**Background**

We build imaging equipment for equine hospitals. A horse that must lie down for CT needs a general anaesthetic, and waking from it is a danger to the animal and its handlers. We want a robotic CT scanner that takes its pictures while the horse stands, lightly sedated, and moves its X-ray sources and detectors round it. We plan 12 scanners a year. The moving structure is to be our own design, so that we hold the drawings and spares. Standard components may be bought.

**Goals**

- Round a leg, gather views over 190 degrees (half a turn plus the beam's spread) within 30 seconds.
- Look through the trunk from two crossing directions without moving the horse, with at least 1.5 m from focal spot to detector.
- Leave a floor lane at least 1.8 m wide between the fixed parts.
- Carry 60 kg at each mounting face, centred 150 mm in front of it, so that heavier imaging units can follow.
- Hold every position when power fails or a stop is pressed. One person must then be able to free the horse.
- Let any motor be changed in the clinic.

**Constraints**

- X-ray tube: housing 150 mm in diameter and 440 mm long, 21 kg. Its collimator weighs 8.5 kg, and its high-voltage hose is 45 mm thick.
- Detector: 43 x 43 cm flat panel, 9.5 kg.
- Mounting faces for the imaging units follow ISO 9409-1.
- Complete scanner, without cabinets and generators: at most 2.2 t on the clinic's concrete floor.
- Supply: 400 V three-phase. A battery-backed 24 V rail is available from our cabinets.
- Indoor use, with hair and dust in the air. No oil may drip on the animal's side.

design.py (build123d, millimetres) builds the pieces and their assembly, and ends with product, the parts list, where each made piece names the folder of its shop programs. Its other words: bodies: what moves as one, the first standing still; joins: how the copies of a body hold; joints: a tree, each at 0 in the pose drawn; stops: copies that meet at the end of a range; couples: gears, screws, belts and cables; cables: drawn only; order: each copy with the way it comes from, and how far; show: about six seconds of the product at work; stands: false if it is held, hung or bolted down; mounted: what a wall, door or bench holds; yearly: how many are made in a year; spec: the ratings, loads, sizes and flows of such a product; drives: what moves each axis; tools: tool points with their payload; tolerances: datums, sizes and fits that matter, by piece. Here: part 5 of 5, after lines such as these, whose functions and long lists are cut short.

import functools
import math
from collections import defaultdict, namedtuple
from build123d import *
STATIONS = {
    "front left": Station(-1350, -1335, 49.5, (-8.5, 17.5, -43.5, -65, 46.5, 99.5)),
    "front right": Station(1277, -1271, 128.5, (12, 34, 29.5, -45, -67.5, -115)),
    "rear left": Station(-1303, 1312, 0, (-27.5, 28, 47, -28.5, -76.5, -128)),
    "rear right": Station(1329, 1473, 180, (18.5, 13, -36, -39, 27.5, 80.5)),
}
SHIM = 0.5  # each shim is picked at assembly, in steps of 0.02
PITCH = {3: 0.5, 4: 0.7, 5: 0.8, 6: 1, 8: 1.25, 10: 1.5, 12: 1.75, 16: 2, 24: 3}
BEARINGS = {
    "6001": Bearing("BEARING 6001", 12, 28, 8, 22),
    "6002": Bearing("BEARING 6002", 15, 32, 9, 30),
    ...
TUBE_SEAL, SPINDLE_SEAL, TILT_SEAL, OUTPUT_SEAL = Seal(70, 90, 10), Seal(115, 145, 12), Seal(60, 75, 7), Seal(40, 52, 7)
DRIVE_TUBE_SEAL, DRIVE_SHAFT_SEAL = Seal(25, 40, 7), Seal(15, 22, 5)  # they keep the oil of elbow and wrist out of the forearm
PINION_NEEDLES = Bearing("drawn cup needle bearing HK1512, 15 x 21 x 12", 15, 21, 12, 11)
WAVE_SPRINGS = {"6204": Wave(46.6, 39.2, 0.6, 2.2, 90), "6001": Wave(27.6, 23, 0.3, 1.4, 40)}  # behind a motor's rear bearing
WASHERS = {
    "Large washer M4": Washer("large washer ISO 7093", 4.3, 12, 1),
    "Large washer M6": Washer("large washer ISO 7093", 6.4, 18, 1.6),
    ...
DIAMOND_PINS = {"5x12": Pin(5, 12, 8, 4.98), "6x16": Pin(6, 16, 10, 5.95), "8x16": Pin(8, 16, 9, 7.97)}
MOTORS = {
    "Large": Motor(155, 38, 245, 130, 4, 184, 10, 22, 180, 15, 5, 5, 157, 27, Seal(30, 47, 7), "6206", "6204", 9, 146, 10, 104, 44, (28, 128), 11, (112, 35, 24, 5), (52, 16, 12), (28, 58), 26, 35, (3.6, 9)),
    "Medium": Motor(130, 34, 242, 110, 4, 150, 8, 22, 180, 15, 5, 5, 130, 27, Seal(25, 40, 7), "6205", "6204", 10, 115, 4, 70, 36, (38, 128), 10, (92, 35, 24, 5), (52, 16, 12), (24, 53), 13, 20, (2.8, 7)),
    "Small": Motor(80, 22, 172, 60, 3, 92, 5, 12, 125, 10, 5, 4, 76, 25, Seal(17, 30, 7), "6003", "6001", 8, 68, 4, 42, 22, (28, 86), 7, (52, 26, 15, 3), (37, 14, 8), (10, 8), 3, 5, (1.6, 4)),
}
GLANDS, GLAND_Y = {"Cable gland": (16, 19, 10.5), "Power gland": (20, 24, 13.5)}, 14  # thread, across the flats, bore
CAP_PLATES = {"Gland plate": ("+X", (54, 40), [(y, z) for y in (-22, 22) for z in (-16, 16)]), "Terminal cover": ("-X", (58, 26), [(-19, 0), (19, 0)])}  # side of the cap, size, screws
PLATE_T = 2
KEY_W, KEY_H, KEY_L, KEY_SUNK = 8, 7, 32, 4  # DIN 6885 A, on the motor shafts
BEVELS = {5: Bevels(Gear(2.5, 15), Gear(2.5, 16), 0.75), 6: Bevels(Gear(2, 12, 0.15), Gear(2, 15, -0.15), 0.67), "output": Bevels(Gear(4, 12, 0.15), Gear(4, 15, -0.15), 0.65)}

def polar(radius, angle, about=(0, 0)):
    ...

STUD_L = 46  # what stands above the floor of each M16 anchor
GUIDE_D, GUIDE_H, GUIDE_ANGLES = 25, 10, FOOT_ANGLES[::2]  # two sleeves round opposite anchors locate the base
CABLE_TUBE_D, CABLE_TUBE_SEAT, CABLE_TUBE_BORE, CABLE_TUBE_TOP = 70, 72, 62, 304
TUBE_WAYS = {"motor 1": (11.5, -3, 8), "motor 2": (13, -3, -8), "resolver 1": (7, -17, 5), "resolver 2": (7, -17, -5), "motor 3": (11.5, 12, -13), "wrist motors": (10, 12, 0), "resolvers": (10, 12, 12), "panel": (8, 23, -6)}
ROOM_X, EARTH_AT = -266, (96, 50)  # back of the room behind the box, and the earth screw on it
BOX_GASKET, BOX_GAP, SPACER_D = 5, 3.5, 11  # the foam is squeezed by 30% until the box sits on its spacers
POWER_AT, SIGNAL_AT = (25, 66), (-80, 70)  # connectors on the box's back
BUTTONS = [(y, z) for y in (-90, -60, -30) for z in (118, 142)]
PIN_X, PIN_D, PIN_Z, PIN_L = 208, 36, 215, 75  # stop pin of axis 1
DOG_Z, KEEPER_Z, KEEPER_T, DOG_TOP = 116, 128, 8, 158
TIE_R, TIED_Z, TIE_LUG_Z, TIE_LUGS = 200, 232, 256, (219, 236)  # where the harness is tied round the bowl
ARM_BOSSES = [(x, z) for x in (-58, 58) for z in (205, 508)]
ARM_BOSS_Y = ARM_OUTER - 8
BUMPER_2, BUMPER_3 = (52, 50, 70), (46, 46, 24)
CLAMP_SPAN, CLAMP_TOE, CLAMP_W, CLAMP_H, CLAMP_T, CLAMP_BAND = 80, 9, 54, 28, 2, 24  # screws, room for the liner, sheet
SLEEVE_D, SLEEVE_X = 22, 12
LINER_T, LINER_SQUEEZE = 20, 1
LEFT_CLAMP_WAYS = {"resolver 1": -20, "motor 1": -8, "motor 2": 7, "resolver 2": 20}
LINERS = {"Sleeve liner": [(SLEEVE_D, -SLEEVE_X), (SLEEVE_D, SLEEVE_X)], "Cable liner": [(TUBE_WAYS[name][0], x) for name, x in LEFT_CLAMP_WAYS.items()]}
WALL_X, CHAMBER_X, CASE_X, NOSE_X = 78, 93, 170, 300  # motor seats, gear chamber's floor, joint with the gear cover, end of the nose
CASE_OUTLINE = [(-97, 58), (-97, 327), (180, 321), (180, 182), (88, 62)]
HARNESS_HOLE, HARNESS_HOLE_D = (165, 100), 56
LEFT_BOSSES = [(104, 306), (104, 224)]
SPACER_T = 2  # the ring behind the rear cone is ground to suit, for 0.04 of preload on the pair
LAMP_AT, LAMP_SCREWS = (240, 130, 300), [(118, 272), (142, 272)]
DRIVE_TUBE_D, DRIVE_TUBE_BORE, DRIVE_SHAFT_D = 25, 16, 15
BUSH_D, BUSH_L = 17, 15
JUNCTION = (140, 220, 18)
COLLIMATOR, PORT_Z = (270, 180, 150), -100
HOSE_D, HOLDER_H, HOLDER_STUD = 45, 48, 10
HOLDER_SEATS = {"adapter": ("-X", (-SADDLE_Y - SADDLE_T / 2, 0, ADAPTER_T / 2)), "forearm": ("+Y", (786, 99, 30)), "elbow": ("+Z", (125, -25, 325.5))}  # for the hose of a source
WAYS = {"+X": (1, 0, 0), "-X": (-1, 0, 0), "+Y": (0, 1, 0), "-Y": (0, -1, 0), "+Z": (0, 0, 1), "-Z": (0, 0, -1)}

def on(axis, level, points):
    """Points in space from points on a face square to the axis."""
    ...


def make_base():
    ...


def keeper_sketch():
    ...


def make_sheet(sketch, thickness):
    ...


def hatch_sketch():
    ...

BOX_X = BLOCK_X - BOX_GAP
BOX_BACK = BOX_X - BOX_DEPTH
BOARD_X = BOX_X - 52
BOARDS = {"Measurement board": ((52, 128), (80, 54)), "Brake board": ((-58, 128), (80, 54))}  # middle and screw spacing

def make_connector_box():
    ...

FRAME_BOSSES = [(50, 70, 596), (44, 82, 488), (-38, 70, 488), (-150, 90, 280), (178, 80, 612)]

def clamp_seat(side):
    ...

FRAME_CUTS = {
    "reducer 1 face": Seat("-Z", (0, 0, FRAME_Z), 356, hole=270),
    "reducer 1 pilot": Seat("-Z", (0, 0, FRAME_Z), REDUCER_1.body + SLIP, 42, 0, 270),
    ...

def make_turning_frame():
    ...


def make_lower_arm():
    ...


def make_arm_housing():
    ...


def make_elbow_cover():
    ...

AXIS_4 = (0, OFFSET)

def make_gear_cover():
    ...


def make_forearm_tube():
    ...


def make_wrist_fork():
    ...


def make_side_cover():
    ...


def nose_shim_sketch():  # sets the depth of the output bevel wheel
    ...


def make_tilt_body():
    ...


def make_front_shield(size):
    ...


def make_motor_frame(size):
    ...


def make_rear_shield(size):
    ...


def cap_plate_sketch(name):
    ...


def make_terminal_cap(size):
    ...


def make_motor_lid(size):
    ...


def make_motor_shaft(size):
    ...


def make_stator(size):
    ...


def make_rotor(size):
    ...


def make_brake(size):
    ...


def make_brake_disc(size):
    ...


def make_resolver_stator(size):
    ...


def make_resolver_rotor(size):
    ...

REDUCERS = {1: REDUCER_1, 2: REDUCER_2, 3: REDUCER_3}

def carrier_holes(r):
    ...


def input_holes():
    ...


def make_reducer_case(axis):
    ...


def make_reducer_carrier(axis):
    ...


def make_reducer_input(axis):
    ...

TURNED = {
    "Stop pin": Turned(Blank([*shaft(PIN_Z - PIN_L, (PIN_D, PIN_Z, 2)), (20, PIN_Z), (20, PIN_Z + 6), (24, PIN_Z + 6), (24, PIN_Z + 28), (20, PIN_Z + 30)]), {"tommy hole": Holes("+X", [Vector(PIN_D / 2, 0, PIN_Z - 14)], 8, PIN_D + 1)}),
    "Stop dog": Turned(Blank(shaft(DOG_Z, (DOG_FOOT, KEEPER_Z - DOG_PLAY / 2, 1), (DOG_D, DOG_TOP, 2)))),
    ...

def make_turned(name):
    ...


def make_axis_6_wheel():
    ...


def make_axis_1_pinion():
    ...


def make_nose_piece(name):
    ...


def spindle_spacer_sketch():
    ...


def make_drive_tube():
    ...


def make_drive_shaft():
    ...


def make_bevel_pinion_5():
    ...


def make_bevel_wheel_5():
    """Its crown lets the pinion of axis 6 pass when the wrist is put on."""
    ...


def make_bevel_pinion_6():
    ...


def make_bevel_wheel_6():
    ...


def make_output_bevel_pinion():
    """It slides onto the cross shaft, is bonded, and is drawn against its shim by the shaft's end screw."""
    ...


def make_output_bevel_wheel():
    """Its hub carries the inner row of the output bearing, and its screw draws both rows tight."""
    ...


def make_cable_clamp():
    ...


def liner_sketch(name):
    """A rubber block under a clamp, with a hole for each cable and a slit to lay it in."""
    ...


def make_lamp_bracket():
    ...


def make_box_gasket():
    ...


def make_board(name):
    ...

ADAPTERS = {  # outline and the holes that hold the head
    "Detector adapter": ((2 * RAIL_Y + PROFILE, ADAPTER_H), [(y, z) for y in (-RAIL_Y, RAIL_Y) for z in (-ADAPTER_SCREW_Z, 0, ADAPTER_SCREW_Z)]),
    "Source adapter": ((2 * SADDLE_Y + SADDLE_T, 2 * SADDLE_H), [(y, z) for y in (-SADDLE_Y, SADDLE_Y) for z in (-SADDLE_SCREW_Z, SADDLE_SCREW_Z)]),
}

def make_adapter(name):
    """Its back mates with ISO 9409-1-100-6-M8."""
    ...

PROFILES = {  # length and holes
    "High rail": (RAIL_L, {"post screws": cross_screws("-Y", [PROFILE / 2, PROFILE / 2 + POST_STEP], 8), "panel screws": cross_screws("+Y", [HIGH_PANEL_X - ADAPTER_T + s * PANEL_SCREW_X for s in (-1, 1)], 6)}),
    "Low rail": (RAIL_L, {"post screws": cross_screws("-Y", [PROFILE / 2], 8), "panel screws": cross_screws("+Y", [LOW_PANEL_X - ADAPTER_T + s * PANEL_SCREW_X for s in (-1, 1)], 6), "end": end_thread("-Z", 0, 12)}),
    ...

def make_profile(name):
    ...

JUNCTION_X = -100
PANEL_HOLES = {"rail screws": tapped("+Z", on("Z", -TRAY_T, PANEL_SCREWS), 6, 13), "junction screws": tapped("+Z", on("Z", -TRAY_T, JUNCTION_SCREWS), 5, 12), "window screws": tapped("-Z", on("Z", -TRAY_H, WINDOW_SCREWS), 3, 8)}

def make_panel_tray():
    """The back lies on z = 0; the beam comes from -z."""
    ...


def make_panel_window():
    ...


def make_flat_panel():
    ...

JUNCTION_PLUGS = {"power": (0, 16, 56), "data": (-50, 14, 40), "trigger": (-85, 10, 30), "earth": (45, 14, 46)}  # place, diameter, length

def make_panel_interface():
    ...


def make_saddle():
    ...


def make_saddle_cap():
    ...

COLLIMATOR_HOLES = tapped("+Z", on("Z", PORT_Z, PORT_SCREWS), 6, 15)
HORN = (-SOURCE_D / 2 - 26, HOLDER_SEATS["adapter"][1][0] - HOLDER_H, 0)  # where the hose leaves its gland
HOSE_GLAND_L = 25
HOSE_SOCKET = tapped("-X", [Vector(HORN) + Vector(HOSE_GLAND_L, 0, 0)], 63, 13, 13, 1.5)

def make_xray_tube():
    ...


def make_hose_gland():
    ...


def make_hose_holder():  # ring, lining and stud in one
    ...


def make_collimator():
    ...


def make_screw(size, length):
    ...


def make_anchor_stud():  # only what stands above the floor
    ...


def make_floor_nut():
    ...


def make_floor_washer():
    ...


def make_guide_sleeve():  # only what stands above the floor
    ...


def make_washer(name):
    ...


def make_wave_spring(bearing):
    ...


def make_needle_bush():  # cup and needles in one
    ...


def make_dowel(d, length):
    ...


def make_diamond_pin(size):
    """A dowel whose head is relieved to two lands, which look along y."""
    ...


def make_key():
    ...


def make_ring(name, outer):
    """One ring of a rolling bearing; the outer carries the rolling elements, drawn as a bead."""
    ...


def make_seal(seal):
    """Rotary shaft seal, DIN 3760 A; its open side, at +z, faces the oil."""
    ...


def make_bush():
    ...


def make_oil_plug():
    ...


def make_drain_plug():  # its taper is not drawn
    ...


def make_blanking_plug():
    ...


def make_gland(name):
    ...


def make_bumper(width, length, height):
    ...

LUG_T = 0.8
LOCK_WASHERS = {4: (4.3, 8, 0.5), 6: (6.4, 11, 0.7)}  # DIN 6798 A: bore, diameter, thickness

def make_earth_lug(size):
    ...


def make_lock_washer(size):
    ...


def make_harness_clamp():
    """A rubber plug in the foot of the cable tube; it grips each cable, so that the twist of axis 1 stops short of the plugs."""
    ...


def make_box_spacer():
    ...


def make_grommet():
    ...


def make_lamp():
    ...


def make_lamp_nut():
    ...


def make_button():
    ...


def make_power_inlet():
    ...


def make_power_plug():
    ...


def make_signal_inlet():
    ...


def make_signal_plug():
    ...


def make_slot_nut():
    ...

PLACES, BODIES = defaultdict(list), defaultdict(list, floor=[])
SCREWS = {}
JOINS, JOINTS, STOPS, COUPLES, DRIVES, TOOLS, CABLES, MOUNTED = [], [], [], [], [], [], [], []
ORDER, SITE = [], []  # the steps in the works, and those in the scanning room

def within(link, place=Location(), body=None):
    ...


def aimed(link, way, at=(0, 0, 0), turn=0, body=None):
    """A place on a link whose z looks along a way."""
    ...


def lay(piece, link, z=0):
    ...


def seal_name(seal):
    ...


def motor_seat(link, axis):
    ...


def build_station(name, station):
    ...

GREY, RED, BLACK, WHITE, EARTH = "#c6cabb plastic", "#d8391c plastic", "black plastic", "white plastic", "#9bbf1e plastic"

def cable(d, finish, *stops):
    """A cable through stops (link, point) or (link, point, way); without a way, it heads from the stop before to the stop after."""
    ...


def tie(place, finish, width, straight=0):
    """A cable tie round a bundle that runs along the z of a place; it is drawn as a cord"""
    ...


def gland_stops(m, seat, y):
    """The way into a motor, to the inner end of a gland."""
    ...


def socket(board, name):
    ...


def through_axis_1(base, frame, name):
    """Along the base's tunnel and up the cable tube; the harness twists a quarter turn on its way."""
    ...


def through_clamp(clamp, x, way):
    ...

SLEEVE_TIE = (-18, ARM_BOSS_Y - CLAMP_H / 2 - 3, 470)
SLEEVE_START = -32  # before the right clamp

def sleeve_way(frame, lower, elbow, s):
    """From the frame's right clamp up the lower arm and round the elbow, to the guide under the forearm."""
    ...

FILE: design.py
def lay_harness(base, frame, lower, elbow, to_panel):
    inlet = lambda y, z: (base, (BOX_BACK, POWER_AT[0] + y, POWER_AT[1] + z), "+X")
    behind = lambda y, z: (base, (BOX_BACK + 60, POWER_AT[0] + y, POWER_AT[1] + z), "+X")
    resolvers = lambda name: (base, socket("Measurement board", name), "+X")

    # From the cabinet
    cable(24, GREY, (base, (-1000, -90, 12), "+X"), (base, (-800, -30, 13), (1, 0.3, 0)), (base, (BOX_BACK - 140, *POWER_AT), "+X"))
    cable(11, GREY, (base, (-1000, -45, 6), "+X"), (base, (-700, -70, 6)), (base, (-570, -140, 6), "+X"), (base, (BOX_BACK - 58, SIGNAL_AT[0] - 26, 8), (0.5, 0.8, 0.1)), (base, (BOX_BACK - 49, SIGNAL_AT[0], 24), "+Z"))

    # In the connector box
    cable(5, GREY, (base, (BOX_BACK + 14, *SIGNAL_AT), "+X"), (base, (BOX_X - 4, -45, 92), "+Y"), (base, (BOX_X - 14, 16, 104), (-0.4, 1, 0)), (base, socket("Measurement board", "controller"), "-X"))
    cable(6, GREY, inlet(-26, 8), (base, (BOX_X - 40, -4, 76), "+X"), (base, (BOX_X - 4, -32, 90), (0, -1, 0.5)), (base, socket("Brake board", "brakes"), "-X"))
    cable(4, EARTH, inlet(28, 10), (base, (BOX_X - 20, EARTH_AT[0] - 10, EARTH_AT[1] + 4), (1, 0.2, -0.2)), (base, (ROOM_X - LUG_T, EARTH_AT[0], EARTH_AT[1] - 9), "+X"))
    for spot in BUTTONS:
        cable(2.5, BLACK, (base, (BOX_BACK + 22, *spot)), (base, (BOARD_X, *spot)))

    # Motors 1 and 2, by way of the left clamp
    clamp = within(frame, clamp_seat("left"))
    for axis, side, size in ((1, -1, "Medium"), (2, 1, "Large")):
        for name, gland, start in ((f"motor {axis}", -GLAND_Y, [inlet(-2 - 8 * side, 7), behind(-2 - 8 * side, 4)]), (f"resolver {axis}", GLAND_Y, [resolvers(f"axis {axis}")])):
            x = LEFT_CLAMP_WAYS[name]
            bow = (-128 + 1.4 * gland, 140 - gland, 522) if axis == 1 else (22 - gland, 250, 483 + 2 * max(gland, 0))
            cable(TUBE_WAYS[name][0], GREY, *start, *through_axis_1(base, frame, name), (frame, (x / 2 - 14, 32, 362), (-0.15, 0.8, 0.6)),
                  *through_clamp(clamp, x, "-Y"), (frame, bow), *gland_stops(MOTORS[size], motor_seat(frame, axis), gland))

    # Axes 3 to 6 and the panel: a loop under motor 1, tied to the bowl, and from the right clamp on in two sleeves
    clamp = within(frame, clamp_seat("right"))
    starts = {"motor 3": [inlet(-4, -8), behind(-8, -12)], "wrist motors": [inlet(16, -8), behind(12, -12)], "resolvers": [resolvers("axes 3 to 6"), (base, (-290, 42, 72))],
              "panel": [(base, (BOX_BACK + 14, SIGNAL_AT[0], SIGNAL_AT[1] - 4), "+X"), (base, (BOX_X - 10, -50, 34))]}
    for k, (name, start) in zip((-1.5, -0.5, 0.5, 1.5), starts.items()):
        z, s = TIED_Z + 10.5 * k, -math.copysign(SLEEVE_X, k)
        loop = [(frame, at) for at in ((-6 - 11 * k, 66, 340 - 2 * k), (-20 - 11 * k, 146, 330 - 6 * k), (-78 - 4 * k, 196, 268 + 10.5 * k), (-194, 142, z + 8), (-256, 0, z), (-230, -88, z))]
        tied = [(frame, (*polar(TIE_R, angle), z), (*polar(1, angle + 90), 0)) for angle in TIE_LUGS]
        way = [*start, *through_axis_1(base, frame, name), *loop, *tied]
        if name != "panel":
            cable(TUBE_WAYS[name][0], GREY, *way, (clamp, (-10.5 * k, SLEEVE_START, CLAMP_H / 2), "+Y"))
        elif to_panel:
            cable(TUBE_WAYS[name][0], GREY, *way, *sleeve_way(frame, lower, elbow, s), *to_panel)
    for angle in TIE_LUGS:
        tie(within(frame, Rot(0, 0, angle) * Pos(TIE_R, 0, TIED_Z + 6) * Rot(90, 0, -90)), WHITE, 12.5, 44)
    for s, finish in ((SLEEVE_X, RED), (-SLEEVE_X, BLACK)):  # power in the red one, signals in the black
        cable(SLEEVE_D, finish, *sleeve_way(frame, lower, elbow, s), (elbow, (216 - s / 2, 70, 40 - s)), (elbow, (176 - s, 146 - s, 84)), *((elbow, (x, HARNESS_HOLE[0] - s, HARNESS_HOLE[1]), "-X") for x in (104, WALL_X - 6)))
    tie(within(lower, Pos(SLEEVE_TIE)), BLACK, SLEEVE_D, 2 * SLEEVE_X)

    # Under the elbow cover
    out = lambda y, z: (elbow, (WALL_X - 6, HARNESS_HOLE[0] + y, HARNESS_HOLE[1] + z), "-X")
    cable(TUBE_WAYS["motor 3"][0], GREY, out(-11, -5), (elbow, (-80, 178, 88)), (elbow, (-136, 196, 34), "-Z"), *gland_stops(MOTORS["Medium"], motor_seat(elbow, 3), -GLAND_Y))
    cable(7, GREY, out(14, -2), (elbow, (-70, 196, 84)), (elbow, (-120, 208, 44), "-Z"), *gland_stops(MOTORS["Medium"], motor_seat(elbow, 3), GLAND_Y))
    for axis, start, way in ((4, (8, 6), [(-95, 146, 132), (-160, 126, 206)]), (5, (-16, 4), [(-100, 130, 106), (-156, 96, 120)]), (6, (-7, 5), [(-105, 140, 118), (-182, 40, 186)])):
        cable(9, GREY, out(*start), *((elbow, at) for at in way), *gland_stops(MOTORS["Small"], motor_seat(elbow, axis), 0))
    for s in (-1.5, 1.5):  # the lamp's twin lead enters the black sleeve
        cable(3, BLACK, (elbow, (LAMP_AT[0], LAMP_AT[1] + s, LAMP_AT[2] - 22), "-Z"), (elbow, (250, 150 + s, 200)), (elbow, (170, 166 + s, 122)), (elbow, (110, HARNESS_HOLE[0] + 11 + s, HARNESS_HOLE[1] + 6), "-X"), out(11 + s, 4))


PANEL_LEADS = {  # along the panel's back; then how far it is wound round the forearm at the wrist
    "front left": ([(76, 30, 20), (20, 84, 34), (-130, 100, 60), (-232, 112, 150)], 20),
    "front right": ([(80, 50, 40), (56, 150, 80), (-47, 231, 80), (-186, 232, 84), (-300, 190, 84)], -70),
}


def lay_panel_lead(name, elbow, back):
    """Lays the tails to the interface's data, trigger and earth plugs; gives the lead's own way, from the black sleeve to the power plug."""
    slack, twist = PANEL_LEADS[name]
    plugs = {use: (JUNCTION_X + JUNCTION[0] / 2 + reach, y, JUNCTION[2] / 2) for use, (y, _, reach) in JUNCTION_PLUGS.items()}
    for use in ("data", "trigger", "earth"):
        cable(4, GREY, (back, plugs[use], "+X"), (back, slack[0], tuple(Vector(slack[1]) - Vector(plugs["power"]))))
    along = [(x, *polar(r, twist * share, AXIS_4)) for x, r, share in ((380, 92, 0.1), (586, 74, 0.4), (740, 116, 0.7), (870, 142, 1), (990, 150, 1.3))]
    return [(elbow, (222, 60, 50)), (elbow, (270, 106, 128)), *((elbow, at) for at in along), *((back, at) for at in slack[::-1]), (back, plugs["power"], "-X")]


# The hose's way from the head to the floor: a point on a link, a tie (link, point, heading), or a holder (link, seat, how its ring is turned)
HOSES = {
    "rear left": [("elbow", (930, 150, 110)), ("forearm", HOLDER_SEATS["forearm"], 180), ("elbow", (520, 140, 140)), ("elbow", (300, 205, 200)), ("elbow", ("+Y", (LEFT_BOSSES[1][0], CASE_OUTLINE[2][0] - 1, LEFT_BOSSES[1][1])), 180),
                  ("elbow", (-60, 250, 250)), ("elbow", (-280, 170, 200)), ("lower", (-190, 60, 560)), ("frame", ("+Y", FRAME_BOSSES[0]), 150), ("frame", (-230, 290, 500)), ("base", (-300, 400, 170))],
    "rear right": [("elbow", (930, 70, 0)), ("forearm", HOLDER_SEATS["forearm"], 200), ("elbow", (670, 96, 250)), ("elbow", (540, 20, 306)), ("elbow", (378, 0, 330), (-1, -0.08, 0.2)), ("elbow", (217, -14, 368), (-1, -0.1, 0.14)),
                   ("elbow", HOLDER_SEATS["elbow"], 187), ("elbow", (89, -30, 375), (-1, -0.15, 0.05)), ("elbow", (-60, -76, 385)), ("elbow", (-190, -240, 200)), ("lower", ("-Y", on("Y", ARM_BOSS_Y, ARM_BOSSES)[1]), 270), ("frame", (-40, -330, 460)), ("base", (-210, -400, 150))],
}
HOSE_FLOOR = {"rear left": [(-480, 640), (-700, 880)], "rear right": [(-380, -640), (-600, -880)]}


def lay_hose(robot, name, links, tube):
    links = dict(zip(("base", "frame", "lower", "elbow", "forearm", "tilt", "flange"), links))
    links["adapter"] = aimed(links["flange"], "+X")
    stops = [(tube, (HORN[0] + HOSE_GLAND_L + 10, *HORN[1:]), "-X"), (tube, HORN, "-X")]
    for link, at, *more in [("adapter", HOLDER_SEATS["adapter"], 270), *HOSES[name]]:
        if at[0] in WAYS:
            place = aimed(links[link], *at, *more)
            robot.put(place, "+Z", 20, lay("Hose holder", place))
            stops += [(place, (x, 0, HOLDER_H), "+X") for x in (-12, 12)]
        else:
            stops.append((links[link], at, *more))
            if more:
                tie(within(links[link], Plane(at, z_dir=more[0]).location), WHITE, HOSE_D)
    cable(HOSE_D, "black rubber", *stops, *((links["base"], (x, y, HOSE_D / 2 + 0.5), (-1, math.copysign(1.1, y), 0)) for x, y in HOSE_FLOOR[name]))
    drive = (-COLLIMATOR[0] / 2 - 45, -25, PORT_Z - 60)
    cable(8, BLACK, (tube, drive, "-X"), (tube, (-226, -70, -140)), (tube, (-200, HORN[1], -66)), (tube, (HORN[0] - 30, HORN[1], -22), (1, 0, 0.5)))


for station_name, station_place in STATIONS.items():
    build_station(station_name, station_place)


def copies(piece, shape):
    return [place * shape for place in PLACES[piece]]


if __name__ == "__main__":
    assembly = Compound(children=[
        *copies("Base", make_base()),  # Base
        *copies("Turning frame", make_turning_frame()),  # Turning frame
        *copies("Lower arm", make_lower_arm()),  # Lower arm
        *copies("Forearm tube", make_forearm_tube()),  # Forearm tube
        *copies("Arm housing", make_arm_housing()),  # Arm housing
        *copies("Elbow cover", make_elbow_cover()),  # Elbow cover
        *copies("Gear cover", make_gear_cover()),  # Gear cover
        *copies("Wrist fork", make_wrist_fork()),  # Wrist fork
        *copies("Side cover", make_side_cover()),  # Side cover
        *copies("Tilt body", make_tilt_body()),  # Tilt body
        *copies("Connector box", make_connector_box()),  # Connector box
        *copies("Centre wheel", make_turned("Centre wheel")),  # Centre wheel
        *copies("Axis 1 pinion", make_axis_1_pinion()),  # Axis 1 pinion
        *copies("Axis 4 pinion", make_turned("Axis 4 pinion")),  # Axis 4 pinion
        *copies("Axis 5 pinion", make_turned("Axis 5 pinion")),  # Axis 5 pinion
        *copies("Axis 6 pinion", make_turned("Axis 6 pinion")),  # Axis 6 pinion
        *copies("Idler wheel", make_turned("Idler wheel")),  # Idler wheel
        *copies("Idler shaft", make_turned("Idler shaft")),  # Idler shaft
        *copies("Axis 4 wheel", make_turned("Axis 4 wheel")),  # Axis 4 wheel
        *copies("Axis 5 drive wheel", make_turned("Axis 5 drive wheel")),  # Axis 5 drive wheel
        *copies("Axis 6 drive wheel", make_turned("Axis 6 drive wheel")),  # Axis 6 drive wheel
        *copies("Cheek pinion", make_turned("Cheek pinion")),  # Cheek pinion
        *copies("Axis 5 wheel", make_turned("Axis 5 wheel")),  # Axis 5 wheel
        *copies("Axis 6 wheel", make_axis_6_wheel()),  # Axis 6 wheel
        *copies("Trunnion sleeve", make_turned("Trunnion sleeve")),  # Trunnion sleeve
        *copies("Cross shaft", make_turned("Cross shaft")),  # Cross shaft
        *copies("Drive shaft", make_drive_shaft()),  # Drive shaft
        *copies("Drive tube", make_drive_tube()),  # Drive tube
        *copies("Spindle", make_turned("Spindle")),  # Spindle
        *copies("Output shaft", make_turned("Output shaft")),  # Output shaft
        *copies("Tool flange", make_turned("Tool flange")),  # Tool flange
        *copies("Stop pin", make_turned("Stop pin")),  # Stop pin
        *copies("Cable tube", make_turned("Cable tube")),  # Cable tube
        *copies("Stop dog", make_turned("Stop dog")),  # Stop dog
        *copies("Idler eccentric", make_turned("Idler eccentric")),  # Idler eccentric
        *copies("Pinion eccentric", make_turned("Pinion eccentric")),  # Pinion eccentric
        *copies("Cover eccentric", make_turned("Cover eccentric")),  # Cover eccentric
        *copies("Tube collar", make_turned("Tube collar")),  # Tube collar
        *copies("Cross spacer", make_turned("Cross spacer")),  # Cross spacer
        *copies("Output housing", make_nose_piece("Output housing")),  # Output housing
        *copies("Nose cap", make_nose_piece("Nose cap")),  # Nose cap
        *copies("Bearing carrier", make_turned("Bearing carrier")),  # Bearing carrier
        *copies("Saddle", make_saddle()),  # Saddle
        *copies("Saddle cap", make_saddle_cap()),  # Saddle cap
        *copies("Detector adapter", make_adapter("Detector adapter")),  # Detector adapter
        *copies("Source adapter", make_adapter("Source adapter")),  # Source adapter
        *copies("High rail", make_profile("High rail")),  # High rail
        *copies("Low rail", make_profile("Low rail")),  # Low rail
        *copies("Tall post", make_profile("Tall post")),  # Tall post
        *copies("Short post", make_profile("Short post")),  # Short post
        *copies("Stub post", make_profile("Stub post")),  # Stub post
        *copies("Crossbar", make_profile("Crossbar")),  # Crossbar
        *copies("Cable clamp", make_cable_clamp()),  # Cable clamp
        *copies("Sleeve liner", make_sheet(liner_sketch("Sleeve liner"), LINER_T)),  # Sleeve liner
        *copies("Cable liner", make_sheet(liner_sketch("Cable liner"), LINER_T)),  # Cable liner
        *copies("Dog keeper", make_sheet(keeper_sketch(), KEEPER_T)),  # Dog keeper
        *copies("Nose shim", make_sheet(nose_shim_sketch(), SHIM)),  # Nose shim
        *copies("Spindle spacer", make_sheet(spindle_spacer_sketch(), SPACER_T)),  # Spindle spacer
        *copies("Gland plate", make_sheet(cap_plate_sketch("Gland plate"), PLATE_T)),  # Gland plate
        *copies("Terminal cover", make_sheet(cap_plate_sketch("Terminal cover"), PLATE_T)),  # Terminal cover
        *copies("Box hatch", make_sheet(hatch_sketch(), PLATE_T)),  # Box hatch
        *copies("Lamp bracket", make_lamp_bracket()),  # Lamp bracket
        *copies("Panel tray", make_panel_tray()),  # Panel tray
        *copies("Panel window", make_panel_window()),  # Panel window
        *copies("Box gasket", make_box_gasket()),  # Box gasket
        *copies("Measurement board", make_board("Measurement board")),  # Measurement board
        *copies("Brake board", make_board("Brake board")),  # Brake board
        *copies("Large front shield", make_front_shield("Large")),  # Large front shield
        *copies("Large rear shield", make_rear_shield("Large")),  # Large rear shield
        *copies("Large motor frame", make_motor_frame("Large")),  # Large motor frame
        *copies("Large terminal cap", make_terminal_cap("Large")),  # Large terminal cap
        *copies("Large motor lid", make_motor_lid("Large")),  # Large motor lid
        *copies("Large motor shaft", make_motor_shaft("Large")),  # Large motor shaft
        *copies("Large stator", make_stator("Large")),  # Large stator
        *copies("Large rotor", make_rotor("Large")),  # Large rotor
        *copies("Large brake", make_brake("Large")),  # Large brake
        *copies("Large brake disc", make_brake_disc("Large")),  # Large brake disc
        *copies("Large resolver stator", make_resolver_stator("Large")),  # Large resolver stator
        *copies("Large resolver rotor", make_resolver_rotor("Large")),  # Large resolver rotor
        *copies("Medium front shield", make_front_shield("Medium")),  # Medium front shield
        *copies("Medium rear shield", make_rear_shield("Medium")),  # Medium rear shield
        *copies("Medium motor frame", make_motor_frame("Medium")),  # Medium motor frame
        *copies("Medium terminal cap", make_terminal_cap("Medium")),  # Medium terminal cap
        *copies("Medium motor lid", make_motor_lid("Medium")),  # Medium motor lid
        *copies("Medium motor shaft", make_motor_shaft("Medium")),  # Medium motor shaft
        *copies("Medium stator", make_stator("Medium")),  # Medium stator
        *copies("Medium rotor", make_rotor("Medium")),  # Medium rotor
        *copies("Medium brake", make_brake("Medium")),  # Medium brake
        *copies("Medium brake disc", make_brake_disc("Medium")),  # Medium brake disc
        *copies("Medium resolver stator", make_resolver_stator("Medium")),  # Medium resolver stator
        *copies("Medium resolver rotor", make_resolver_rotor("Medium")),  # Medium resolver rotor
        *copies("Small front shield", make_front_shield("Small")),  # Small front shield
        *copies("Small rear shield", make_rear_shield("Small")),  # Small rear shield
        *copies("Small motor frame", make_motor_frame("Small")),  # Small motor frame
        *copies("Small terminal cap", make_terminal_cap("Small")),  # Small terminal cap
        *copies("Small motor lid", make_motor_lid("Small")),  # Small motor lid
        *copies("Small motor shaft", make_motor_shaft("Small")),  # Small motor shaft
        *copies("Small stator", make_stator("Small")),  # Small stator
        *copies("Small rotor", make_rotor("Small")),  # Small rotor
        *copies("Small brake", make_brake("Small")),  # Small brake
        *copies("Small brake disc", make_brake_disc("Small")),  # Small brake disc
        *copies("Small resolver stator", make_resolver_stator("Small")),  # Small resolver stator
        *copies("Small resolver rotor", make_resolver_rotor("Small")),  # Small resolver rotor
        *copies("Reducer 1 case", make_reducer_case(1)),  # Reducer 1 case
        *copies("Reducer 1 carrier", make_reducer_carrier(1)),  # Reducer 1 carrier
        *copies("Reducer 1 input", make_reducer_input(1)),  # Reducer 1 input
        *copies("Reducer 2 case", make_reducer_case(2)),  # Reducer 2 case
        *copies("Reducer 2 carrier", make_reducer_carrier(2)),  # Reducer 2 carrier
        *copies("Reducer 2 input", make_reducer_input(2)),  # Reducer 2 input
        *copies("Reducer 3 case", make_reducer_case(3)),  # Reducer 3 case
        *copies("Reducer 3 carrier", make_reducer_carrier(3)),  # Reducer 3 carrier
        *copies("Reducer 3 input", make_reducer_input(3)),  # Reducer 3 input
        *copies("Bevel pinion 5", make_bevel_pinion_5()),  # Bevel pinion 5
        *copies("Bevel wheel 5", make_bevel_wheel_5()),  # Bevel wheel 5
        *copies("Bevel pinion 6", make_bevel_pinion_6()),  # Bevel pinion 6
        *copies("Bevel wheel 6", make_bevel_wheel_6()),  # Bevel wheel 6
        *copies("Output bevel pinion", make_output_bevel_pinion()),  # Output bevel pinion
        *copies("Output bevel wheel", make_output_bevel_wheel()),  # Output bevel wheel
        *copies("Bearing 6001 outer ring", make_ring("6001", outer=True)),  # Bearing 6001 outer ring
        *copies("Bearing 6001 inner ring", make_ring("6001", outer=False)),  # Bearing 6001 inner ring
        *copies("Bearing 6002 outer ring", make_ring("6002", outer=True)),  # Bearing 6002 outer ring
        *copies("Bearing 6002 inner ring", make_ring("6002", outer=False)),  # Bearing 6002 inner ring
        *copies("Bearing 6003 outer ring", make_ring("6003", outer=True)),  # Bearing 6003 outer ring
        *copies("Bearing 6003 inner ring", make_ring("6003", outer=False)),  # Bearing 6003 inner ring
        *copies("Bearing 6005 outer ring", make_ring("6005", outer=True)),  # Bearing 6005 outer ring
        *copies("Bearing 6005 inner ring", make_ring("6005", outer=False)),  # Bearing 6005 inner ring
        *copies("Bearing 6204 outer ring", make_ring("6204", outer=True)),  # Bearing 6204 outer ring
        *copies("Bearing 6204 inner ring", make_ring("6204", outer=False)),  # Bearing 6204 inner ring
        *copies("Bearing 6205 outer ring", make_ring("6205", outer=True)),  # Bearing 6205 outer ring
        *copies("Bearing 6205 inner ring", make_ring("6205", outer=False)),  # Bearing 6205 inner ring
        *copies("Bearing 6206 outer ring", make_ring("6206", outer=True)),  # Bearing 6206 outer ring
        *copies("Bearing 6206 inner ring", make_ring("6206", outer=False)),  # Bearing 6206 inner ring
        *copies("Bearing NA4901 outer ring", make_ring("NA4901", outer=True)),  # Bearing NA4901 outer ring
        *copies("Bearing NA4901 inner ring", make_ring("NA4901", outer=False)),  # Bearing NA4901 inner ring
        *copies("Bearing NA4902 outer ring", make_ring("NA4902", outer=True)),  # Bearing NA4902 outer ring
        *copies("Bearing NA4902 inner ring", make_ring("NA4902", outer=False)),  # Bearing NA4902 inner ring
        *copies("Bearing NKIA5903 outer ring", make_ring("NKIA5903", outer=True)),  # Bearing NKIA5903 outer ring
        *copies("Bearing NKIA5903 inner ring", make_ring("NKIA5903", outer=False)),  # Bearing NKIA5903 inner ring
        *copies("Bearing 61812 outer ring", make_ring("61812", outer=True)),  # Bearing 61812 outer ring
        *copies("Bearing 61812 inner ring", make_ring("61812", outer=False)),  # Bearing 61812 inner ring
        *copies("Bearing 32920 outer ring", make_ring("32920", outer=True)),  # Bearing 32920 outer ring
        *copies("Bearing 32920 inner ring", make_ring("32920", outer=False)),  # Bearing 32920 inner ring
        *copies("Bearing 32907DB outer ring", make_ring("32907DB", outer=True)),  # Bearing 32907DB outer ring
        *copies("Bearing 32907DB inner ring", make_ring("32907DB", outer=False)),  # Bearing 32907DB inner ring
        *copies("Shaft seal 70x90", make_seal(TUBE_SEAL)),  # Shaft seal 70x90
        *copies("Shaft seal 115x145", make_seal(SPINDLE_SEAL)),  # Shaft seal 115x145
        *copies("Shaft seal 60x75", make_seal(TILT_SEAL)),  # Shaft seal 60x75
        *copies("Shaft seal 40x52", make_seal(OUTPUT_SEAL)),  # Shaft seal 40x52
        *copies("Shaft seal 30x47", make_seal(MOTORS["Large"].seal)),  # Shaft seal 30x47
        *copies("Shaft seal 25x40", make_seal(MOTORS["Medium"].seal)),  # Shaft seal 25x40
        *copies("Shaft seal 17x30", make_seal(MOTORS["Small"].seal)),  # Shaft seal 17x30
        *copies("Shaft seal 15x22", make_seal(DRIVE_SHAFT_SEAL)),  # Shaft seal 15x22
        *copies("Screw M3x8", make_screw(3, 8)),  # Screw M3x8
        *copies("Screw M3x30", make_screw(3, 30)),  # Screw M3x30
        *copies("Screw M4x8", make_screw(4, 8)),  # Screw M4x8
        *copies("Screw M4x10", make_screw(4, 10)),  # Screw M4x10
        *copies("Screw M4x12", make_screw(4, 12)),  # Screw M4x12
        *copies("Screw M4x16", make_screw(4, 16)),  # Screw M4x16
        *copies("Screw M4x20", make_screw(4, 20)),  # Screw M4x20
        *copies("Screw M4x45", make_screw(4, 45)),  # Screw M4x45
        *copies("Screw M5x10", make_screw(5, 10)),  # Screw M5x10
        *copies("Screw M5x20", make_screw(5, 20)),  # Screw M5x20
        *copies("Screw M5x25", make_screw(5, 25)),  # Screw M5x25
        *copies("Screw M5x30", make_screw(5, 30)),  # Screw M5x30
        *copies("Screw M5x40", make_screw(5, 40)),  # Screw M5x40
        *copies("Screw M5x60", make_screw(5, 60)),  # Screw M5x60
        *copies("Screw M6x10", make_screw(6, 10)),  # Screw M6x10
        *copies("Screw M6x16", make_screw(6, 16)),  # Screw M6x16

        *copies("Screw M6x20", make_screw(6, 20)),  # Screw M6x20
        *copies("Screw M6x25", make_screw(6, 25)),  # Screw M6x25
        *copies("Screw M6x30", make_screw(6, 30)),  # Screw M6x30
        *copies("Screw M6x40", make_screw(6, 40)),  # Screw M6x40
        *copies("Screw M6x55", make_screw(6, 55)),  # Screw M6x55
        *copies("Screw M8x20", make_screw(8, 20)),  # Screw M8x20
        *copies("Screw M8x25", make_screw(8, 25)),  # Screw M8x25
        *copies("Screw M8x30", make_screw(8, 30)),  # Screw M8x30
        *copies("Screw M8x35", make_screw(8, 35)),  # Screw M8x35
        *copies("Screw M8x45", make_screw(8, 45)),  # Screw M8x45
        *copies("Screw M8x80", make_screw(8, 80)),  # Screw M8x80
        *copies("Screw M10x35", make_screw(10, 35)),  # Screw M10x35
        *copies("Screw M10x40", make_screw(10, 40)),  # Screw M10x40
        *copies("Screw M12x40", make_screw(12, 40)),  # Screw M12x40
        *copies("Screw M12x45", make_screw(12, 45)),  # Screw M12x45
        *copies("Screw M12x50", make_screw(12, 50)),  # Screw M12x50
        *copies("Screw M16x55", make_screw(16, 55)),  # Screw M16x55
        *copies("Dowel 4x40", make_dowel(4, 40)),  # Dowel 4x40
        *copies("Dowel 5x12", make_dowel(5, 12)),  # Dowel 5x12
        *copies("Dowel 6x16", make_dowel(6, 16)),  # Dowel 6x16
        *copies("Dowel 8x16", make_dowel(8, 16)),  # Dowel 8x16
        *copies("Diamond pin 5x12", make_diamond_pin("5x12")),  # Diamond pin 5x12
        *copies("Diamond pin 6x16", make_diamond_pin("6x16")),  # Diamond pin 6x16
        *copies("Diamond pin 8x16", make_diamond_pin("8x16")),  # Diamond pin 8x16
        *copies("Anchor stud", make_anchor_stud()),  # Anchor stud
        *copies("Floor nut", make_floor_nut()),  # Floor nut
        *copies("Floor washer", make_floor_washer()),  # Floor washer
        *copies("Parallel key", make_key()),  # Parallel key
        *copies("Drive bush", make_bush()),  # Drive bush
        *copies("Oil plug", make_oil_plug()),  # Oil plug
        *copies("Drain plug", make_drain_plug()),  # Drain plug
        *copies("Blanking plug", make_blanking_plug()),  # Blanking plug
        *copies("Guide sleeve", make_guide_sleeve()),  # Guide sleeve
        *copies("Needle bush", make_needle_bush()),  # Needle bush
        *copies("Wave spring 6204", make_wave_spring("6204")),  # Wave spring 6204
        *copies("Wave spring 6001", make_wave_spring("6001")),  # Wave spring 6001
        *copies("Large washer M4", make_washer("Large washer M4")),  # Large washer M4
        *copies("Large washer M6", make_washer("Large washer M6")),  # Large washer M6
        *copies("Shim 15x21", make_washer("Shim 15x21")),  # Shim 15x21
        *copies("Shim 17x21", make_washer("Shim 17x21")),  # Shim 17x21
        *copies("Shim 22x28", make_washer("Shim 22x28")),  # Shim 22x28
        *copies("Shim 25x31", make_washer("Shim 25x31")),  # Shim 25x31
        *copies("Thrust washer 15x21", make_washer("Thrust washer 15x21")),  # Thrust washer 15x21
        *copies("Thrust washer 24x42", make_washer("Thrust washer 24x42")),  # Thrust washer 24x42
        *copies("Hose holder", make_hose_holder()),  # Hose holder
        *copies("Cable gland", make_gland("Cable gland")),  # Cable gland
        *copies("Power gland", make_gland("Power gland")),  # Power gland
        *copies("Axis 2 bumper", make_bumper(*BUMPER_2)),  # Axis 2 bumper
        *copies("Axis 3 bumper", make_bumper(*BUMPER_3)),  # Axis 3 bumper
        *copies("Earth lug M4", make_earth_lug(4)),  # Earth lug M4
        *copies("Earth lug M6", make_earth_lug(6)),  # Earth lug M6
        *copies("Lock washer M4", make_lock_washer(4)),  # Lock washer M4
        *copies("Lock washer M6", make_lock_washer(6)),  # Lock washer M6
        *copies("Harness clamp", make_harness_clamp()),  # Harness clamp
        *copies("Box spacer", make_box_spacer()),  # Box spacer
        *copies("Grommet", make_grommet()),  # Grommet
        *copies("Lamp", make_lamp()),  # Lamp
        *copies("Lamp nut", make_lamp_nut()),  # Lamp nut
        *copies("Brake button", make_button()),  # Brake button
        *copies("Power inlet", make_power_inlet()),  # Power inlet
        *copies("Power plug", make_power_plug()),  # Power plug
        *copies("Signal inlet", make_signal_inlet()),  # Signal inlet
        *copies("Signal plug", make_signal_plug()),  # Signal plug
        *copies("Slot nut", make_slot_nut()),  # Slot nut
        *copies("Flat panel", make_flat_panel()),  # Flat panel
        *copies("Panel interface", make_panel_interface()),  # Panel interface
        *copies("X-ray tube", make_xray_tube()),  # X-ray tube
        *copies("Hose gland", make_hose_gland()),  # Hose gland
        *copies("Collimator", make_collimator()),  # Collimator
    ])


# ================================================================ The product
PAINT = "#dadfd2 paint"
IRON, ALLOY, WROUGHT, GEAR_STEEL, SHAFT_STEEL = "ductile iron", "aluminium A356", "aluminium 6061-T6", "case-hardening steel 16MnCr5", "alloy steel 42CrMo4"


def made(material, finish, *names):
    return {name: {"folder": name.lower().replace(" ", "_"), "material": material, "finish": finish} for name in names}


def bought(name, material, finish, grams, *threads):
    return {"bought": name, "material": material, "finish": finish, "grams": grams, **({"threads": list(threads)} if threads else {})}


def female(*patterns):
    return [{"male": False, "d": h.thread[0], "pitch": h.thread[1], "from": list(at), "to": list(at - Vector(WAYS[h.way]) * h.length)} for h in patterns for at in h.spots]


def thread(male, d, pitch, start, end):
    return {"male": male, "d": d, "pitch": pitch, "from": [0, 0, start], "to": [0, 0, end]}


def motor_pieces(size):
    m = MOTORS[size]
    litres = math.pi / 4 * (m.stack[1] - m.stack[0]) / 1e6
    motor = f"frameless servo motor {m.stator} x {m.stack[1] - m.stack[0]}, {m.torque} N m, 400 V"
    brake, resolver = f"spring-applied brake {m.holds} N m, 24 V, {m.brake[0]} x {m.brake[1]}", f"frameless resolver {m.resolver[0]} x {m.resolver[1]}, 7 V"
    return {
        **made(WROUGHT, PAINT, f"{size} front shield", f"{size} rear shield"), **made("aluminium 6063-T6", PAINT, f"{size} motor frame", f"{size} terminal cap"),
        **made("aluminium 5052-H32", PAINT, f"{size} motor lid"), **made(SHAFT_STEEL, "steel", f"{size} motor shaft"),
        f"{size} stator": bought(motor, "laminated steel and copper", "copper", round(7400 * litres * (m.stator**2 - m.air**2), -1)),
        f"{size} rotor": bought(motor, "steel with neodymium magnets", "nickel", round(6900 * litres * (m.air**2 - m.hub**2), -1)),
        f"{size} brake": bought(brake, "steel and copper", "zinc steel", round(0.0042 * m.brake[0] ** 2 * m.brake[1], -1)),
        f"{size} brake disc": bought(brake, "steel with linings", "blackened steel", round(0.016 * m.brake[0] ** 2)),
        f"{size} resolver stator": bought(resolver, "laminated steel and copper", "copper", round(0.0036 * m.resolver[0] ** 2 * m.resolver[1])),
        f"{size} resolver rotor": bought(resolver, "laminated steel", "steel", round(0.0011 * m.resolver[0] ** 2 * m.resolver[1])),
    }


def reducer_pieces(axis):
    r = REDUCERS[axis]
    name = f"cycloidal reducer {r.flange_d} x {r.length}, {r.ratio} to 1, {r.rated} N m, with main bearings and seal"
    return {f"Reducer {axis} case": bought(name, "hardened steel", PAINT if axis != 2 else "#8d938a paint", round(0.28 * r.grams)),
            f"Reducer {axis} carrier": bought(name, "hardened steel", "steel", round(0.69 * r.grams), *female(carrier_holes(r))),
            f"Reducer {axis} input": bought(name, "hardened steel", "steel", round(0.03 * r.grams), *(female(input_holes()) if axis == 1 else ()))}


def bevel_pair(pair, pinion, crown, *grams):
    small, large, _ = BEVELS[pair]
    name = f"straight bevel reducer set {small.teeth} to {large.teeth} teeth, module {small.module}, case-hardened, lapped pair"
    return {pinion: bought(name, "hardened steel", "steel", grams[0]), crown: bought(name, "hardened steel", "steel", grams[1])}


def washer_piece(w):
    bronze = "bronze" in w.kind
    return bought(f"{w.kind} {w.bore} x {w.d} x {w.thick}", "bronze" if bronze else "steel", "bronze" if bronze else "steel", round(0.0063 * (w.d**2 - w.bore**2) * w.thick, 1))


POWER_CONNECTOR = "modular connector size 10 B, 500 V, 9 poles of 40 A, 12 of 10 A and earth"
SIGNAL_CONNECTOR = "hybrid circular connector M23, 8 poles and a shielded 8-pole data insert"
SEALS = [TUBE_SEAL, SPINDLE_SEAL, TILT_SEAL, OUTPUT_SEAL, DRIVE_TUBE_SEAL, DRIVE_SHAFT_SEAL, *(m.seal for m in MOTORS.values())]
PIECES = {
    **made(IRON, PAINT, "Base", "Turning frame", "Lower arm", "Forearm tube"),
    **made(ALLOY, PAINT, "Arm housing", "Elbow cover", "Gear cover", "Wrist fork", "Side cover", "Tilt body"),
    **made(ALLOY, "black paint", "Connector box"),
    **made(GEAR_STEEL, "steel", *(name for name, piece in TURNED.items() if piece.gear)),
    **made(SHAFT_STEEL, "steel", "Trunnion sleeve", "Cross shaft", "Drive shaft", "Drive tube"),
    **made(SHAFT_STEEL, PAINT, "Spindle", "Output shaft", "Tool flange"),
    **made("steel C45", "zinc steel", "Stop pin", "Stop dog"),
    **made("steel C45", "steel", "Idler eccentric", "Pinion eccentric", "Cover eccentric", "Tube collar", "Cross spacer", "Spindle spacer"),
    **made("mild steel S235", PAINT, "Dog keeper"),
    **made("steel DC01", "steel", "Nose shim"),
    **made("rubber", "black rubber", *LINERS),
    **made("aluminium 5052-H32", PAINT, *CAP_PLATES),
    **made("aluminium 5052-H32", "black paint", "Box hatch"),
    **made("mild steel S235", "steel", "Cable tube"),
    **made(WROUGHT, PAINT, "Output housing", "Nose cap"),
    **made(WROUGHT, "aluminium", "Bearing carrier", "Saddle", "Saddle cap", *ADAPTERS),
    **made("aluminium 6063-T6", "aluminium", *PROFILES),
    **made("steel DC01", PAINT, "Cable clamp", "Lamp bracket"),
    **made("aluminium 5052-H32", "#d6d6c8 paint", "Panel tray"),
    **made("PC", "dark grey plastic", "Panel window"),
    **made("foam", "black rubber", "Box gasket"),
    **made("FR4", "green", *BOARDS),
    **motor_pieces("Large"), **motor_pieces("Medium"), **motor_pieces("Small"),
    **reducer_pieces(1), **reducer_pieces(2), **reducer_pieces(3),
    **bevel_pair(5, "Bevel pinion 5", "Bevel wheel 5", 79, 67), **bevel_pair(6, "Bevel pinion 6", "Bevel wheel 6", 33, 52), **bevel_pair("output", "Output bevel pinion", "Output bevel wheel", 120, 270),
    **{f"Bearing {name} {side} ring": bought(b.name, "bearing steel", "steel", round(b.grams * share)) for name, b in BEARINGS.items() for side, share in (("outer", 0.74), ("inner", 0.26))},
    **{seal_name(s): bought(f"rotary shaft seal {s.bore} x {s.d} x {s.width}, type A, fkm", "rubber", "black rubber", round((s.d**2 - s.bore**2) * s.width / 900)) for s in SEALS},
    **{piece: {"bought": f"ISO4762 M{size}x{length}", "finish": "zinc steel"} for piece, (size, length) in SCREWS.items()},
    **{f"Dowel {size}": {"bought": f"ISO2338 {size}"} for size in ("4x40", "5x12", "6x16", "8x16")},
    **{f"Diamond pin {size}": bought(f"diamond locating pin {p.d} x {p.length}, shank p6, head {p.head}, hardened and ground", "hardened steel", "steel", round(0.0052 * p.d**2 * p.length, 1)) for size, p in DIAMOND_PINS.items()},
    **{name: washer_piece(w) for name, w in WASHERS.items()},
    **{f"Wave spring {name}": {**bought(f"wave spring washer for bearing {name}, {w.d} x {w.bore} x {w.sheet}, {w.newtons} N as fitted", "spring steel", "blackened steel", round(0.0063 * (w.d**2 - w.bore**2) * w.sheet, 1)), "flexible": True} for name, w in WAVE_SPRINGS.items()},
    "Needle bush": bought(PINION_NEEDLES.name, "bearing steel", "steel", PINION_NEEDLES.grams),
    "Guide sleeve": bought(f"guide sleeve {GUIDE_D} for an M16 anchor, hardened", "steel", "blackened steel", 21),
    "Drain plug": bought("taper screw plug DIN 906 M16 x 1.5", "steel", "blackened steel", 13, thread(True, 16, 1.5, 0, -10)),
    "Blanking plug": bought("blanking plug M20 x 1.5", "brass", "nickel", 26, thread(True, 20, 1.5, 0, -6)),
    "Hose holder": bought(f"rubber-lined hose holder {HOSE_D}, on an M8 stud", "steel and rubber", "black plastic", 130, thread(True, 8, 1.25, 0, -HOLDER_STUD)),
    "Anchor stud": bought("resin anchor stud M16, grade 8.8", "steel", "blackened steel", 72, thread(True, 16, 2, 0, STUD_L)),
    "Floor nut": {"bought": "ISO4032 M16", "finish": "blackened steel"},
    "Floor washer": {"bought": "ISO7089 M16", "finish": "blackened steel"},
    "Parallel key": bought(f"parallel key DIN 6885 A {KEY_W} x {KEY_H} x {KEY_L}", "steel", "steel", 13),
    "Drive bush": bought(f"wrapped bush {DRIVE_SHAFT_D} x {BUSH_D} x {BUSH_L}", "steel, bronze and PTFE", "bronze", 6),
    "Oil plug": bought("screw plug DIN 908 M16 x 1.5 with sealing ring", "steel", "blackened steel", 24, thread(True, 16, 1.5, 0, -12)),
    **{name: bought(f"cable gland M{d} x 1.5, for cable to {hole - 0.5:g}", "brass", PAINT, 1.5 * d, thread(True, d, 1.5, 0, -8)) for name, (d, _, hole) in GLANDS.items()},
    "Axis 2 bumper": bought("polyurethane stop block 52 x 50 x 70", "polyurethane", "#c9cfc0 plastic", 160),
    "Axis 3 bumper": bought("polyurethane stop block 46 x 46 x 24", "polyurethane", "#c9cfc0 plastic", 45),
    **{f"Earth lug M{size}": bought(f"ring terminal M{size}, tinned", "copper", "nickel", size**2 / 50) for size in (4, 6)},
    **{f"Lock washer M{size}": bought(f"toothed lock washer DIN 6798 A {hole}", "spring steel", "zinc steel", round(0.0055 * (d**2 - hole**2) * t, 2)) for size, (hole, d, t) in LOCK_WASHERS.items()},
    "Harness clamp": bought(f"slit cable clamp insert for a {CABLE_TUBE_BORE} bore, {len(TUBE_WAYS)} ways, NBR", "rubber", "black rubber", 36),
    "Box spacer": bought(f"spacer sleeve 6.4 x {SPACER_D} x {BOX_GAP}", "steel", "zinc steel", 2),
    "Grommet": bought(f"grommet for a {HARNESS_HOLE_D} hole in a 16 wall, EPDM", "rubber", "black rubber", 25),
    "Lamp": bought("signal lamp 24 V 1 W, M22", "polycarbonate", "#e8e6d0 plastic", 40, thread(True, 22, 1.5, 0, -22)),
    "Lamp nut": bought("panel nut M22 x 1.5", "brass", "nickel", 10, thread(False, 22, 1.5, 0, -5)),
    "Brake button": bought("panel push button 12 mm, momentary, 24 V 2 A", "brass", "black plastic", 8, thread(True, 12, 1, 0, -14)),
    "Power inlet": bought(POWER_CONNECTOR + ", panel housing", "aluminium", "dark grey paint", 190),
    "Power plug": bought(POWER_CONNECTOR + ", hood with gland", "aluminium", "#6f7668 paint", 330),
    "Signal inlet": bought(SIGNAL_CONNECTOR + ", panel socket", "brass", "nickel", 45, thread(True, 20, 1.5, 0, -14)),
    "Signal plug": bought(SIGNAL_CONNECTOR + ", elbow plug", "brass", "#a9ae98 plastic", 90),
    "Slot nut": bought("slot nut M8 for slot 8", "steel", "zinc steel", 11, thread(False, 8, 1.25, 1.2, -6.4)),
    "Flat panel": bought("flat panel X-ray detector 43 x 43 cm, caesium iodide, 24 V 30 W", "aluminium, glass and silicon", "dark grey plastic", 9500, *female(*PANEL_HOLES.values())),
    "Panel interface": bought("detector power and data interface 24 V, with plugs", "aluminium", "#b9bcae paint", 650),
    "X-ray tube": bought("rotating-anode X-ray tube in its lead-lined oil-filled housing, 150 kV", "aluminium, lead and oil", "#e4e2d2 paint", 21000, *female(HOSE_SOCKET)),
    "Hose gland": bought("cable gland M63 x 1.5, for cable to 48", "brass", "nickel", 380, thread(True, 63, 1.5, 0, -10)),
    "Collimator": bought("X-ray collimator with lead blades, filter and field lamp, 24 V", "steel and lead", "#59666a paint", 8500, *female(COLLIMATOR_HOLES)),
}
PIECES["Stop pin"]["threads"] = [thread(True, 24, PITCH[24], PIN_Z + 6, PIN_Z + 30)]
PIECES["Turning frame"]["threads"] = female(FRAME_CUTS["stop pin thread"])

APPROACH = [
    (1.2, {"front left": (-8, -19, 42, -23, -13, 52), "rear left": (12, -21, 5, 11, 17, 22), "front right": (5, -12, 5, 2, 6, 16), "rear right": (-6, -9, 23, -16, -14, 30)}),
    (1, {"front left": (26, 12, 50, 65, 7, 150), "front right": (9, -6, -26, 45, 126, -2)}),
    (1, {"rear left": (5, 0, -37, 28, 129, 18), "rear right": (51, 24, 32, 39, 30, 172)}),
]
SWEEP = [
    (0.7, {"front left": (18, -2, 70, 65, 1, 118), "front right": (3, -15, -13, 45, 122, -32), "rear left": (-3, -15, -17, 28, 123, -14), "rear right": (44, 9, 54, 39, 22, 141)}),
    (0.7, {"front left": (3, -7, 77, 65, -1, 80), "front right": (-5, -18, -9, 45, 121, -65), "rear left": (-18, -21, -10, 29, 122, -52), "rear right": (31, 2, 64, 39, 20, 104)}),
    (0.7, {"front left": (-11, -1, 70, 65, 1, 42), "front right": (-14, -15, -13, 45, 122, -98), "rear left": (-32, -14, -17, 28, 123, -91), "rear right": (18, 7, 58, 39, 21, 67)}),
    (0.7, {"front left": (-18, 13, 50, 65, 7, 10), "front right": (-20, -6, -26, 45, 126, -127), "rear left": (-40, 0, -37, 28, 129, -123), "rear right": (9, 20, 38, 39, 27, 34)}),
    (0.18, {"front left": (-19, 17, 43, 65, 10, 3), "front right": (-21, -3, -30, 45, 127, -134), "rear left": (-41, 4, -43, 28, 131, -130), "rear right": (8, 24, 32, 39, 29, 27)}),  # the last 6 of 102 degrees about the leg
]


def moves(steps, **words):
    return [{"move": {f"{name} {k + 1}": angle for name, angles in poses.items() for k, angle in enumerate(angles)}, "seconds": seconds, **words} for seconds, poses in steps]


product = {
    "name": "Robotic equine CT scanner with four six-axis arms",
    "yearly": 12,
    "pieces": {name: entry for name, entry in PIECES.items() if PLACES[name]},
    "bodies": BODIES,
    # Screws are of grade 12.9 and set with thread locker. Each joint face of an oil room has flange sealant, too thin to draw
    # Seals, bushes, dowels and keys are drawn as fitted, without their own oversize
    "joins": JOINS,
    # The ranges are the bare arm's, kept by the controller; the hose or lead of a head lets axes 4 and 6 use about half a turn each way
    # Over the last 9 degrees each way, the stop pin of axis 1 pushes its dog along the slot, whose end is the hard stop.
    "joints": JOINTS,
    "stops": STOPS,
    "couples": COUPLES,
    "drives": DRIVES,
    "tools": TOOLS,
    # Supply, for each arm, from its drive cabinet (left out). Its dual-channel stop chain ends the exposure and opens the brake contactor at once, and drops the drives 0.3 s later, when the brakes hold:
    #   3 x 400 V from six servo drives, by the power plug: motor 2, 24 A (48 A peak) on 4 mm2; motors 1 and 3, 10 A (20 A peak) on 2.5 mm2; all nine on poles of 40 A.
    #     Motors 4 to 6, 2.7 A (5 A peak) each, on 0.5 mm2 and poles of 10 A. The cabinet holds their fuses, and contactors that short the windings of motors 2 to 6 while their drives are off.
    #     Earth goes from the power inlet to the base, and by a core of each motor cable to that motor's rear shield.
    #   24 V, 5 A from the brake contactor, by the power plug and the brake board: brake 2, 1.1 A; brakes 1 and 3, 0.8 A; brakes 4 to 6, 0.4 A; lamp, 0.04 A.
    #     The brakes' pairs run in the motor cables. The board clamps each coil at 38 V, so that a brake closes in 40 ms.
    #   24 V, 2 A from the cabinet's battery-backed rail, which no stop and no mains failure cuts, by the power plug: each button on the box opens one brake by hand with it.
    #   24 V, 0.3 A and the serial link, by the signal plug, to the measurement board, which feeds and reads the six resolvers; without that supply it goes on doing so in bursts from its cell, and counts the turns.
    #   24 V, 1.5 A, the trigger pair and four pairs of image data for a flat panel, by the signal plug: one hybrid lead, in the black sleeve and along the forearm, with a tail for each plug of the interface.
    #   150 kV, the filament, the anode's motor and the collimator of a source, from its generator (left out), in the black hose.
    "cables": CABLES,
    "order": ORDER + SITE,
    "stands": False,
    "mounted": MOUNTED,
    "tolerances": {"together": [["Tilt body", "Axis 5 wheel"], ["Output shaft", "Tool flange"]]},  # their dowels share a torque: the first is reamed through the second, and the two stay a pair
    "show": moves(APPROACH) + moves(SWEEP, steady=True),
    "spec": {"grams": 1890000, "volts": 400},  # four arms of 445 kg; the heads' 110 kg are an estimate
}
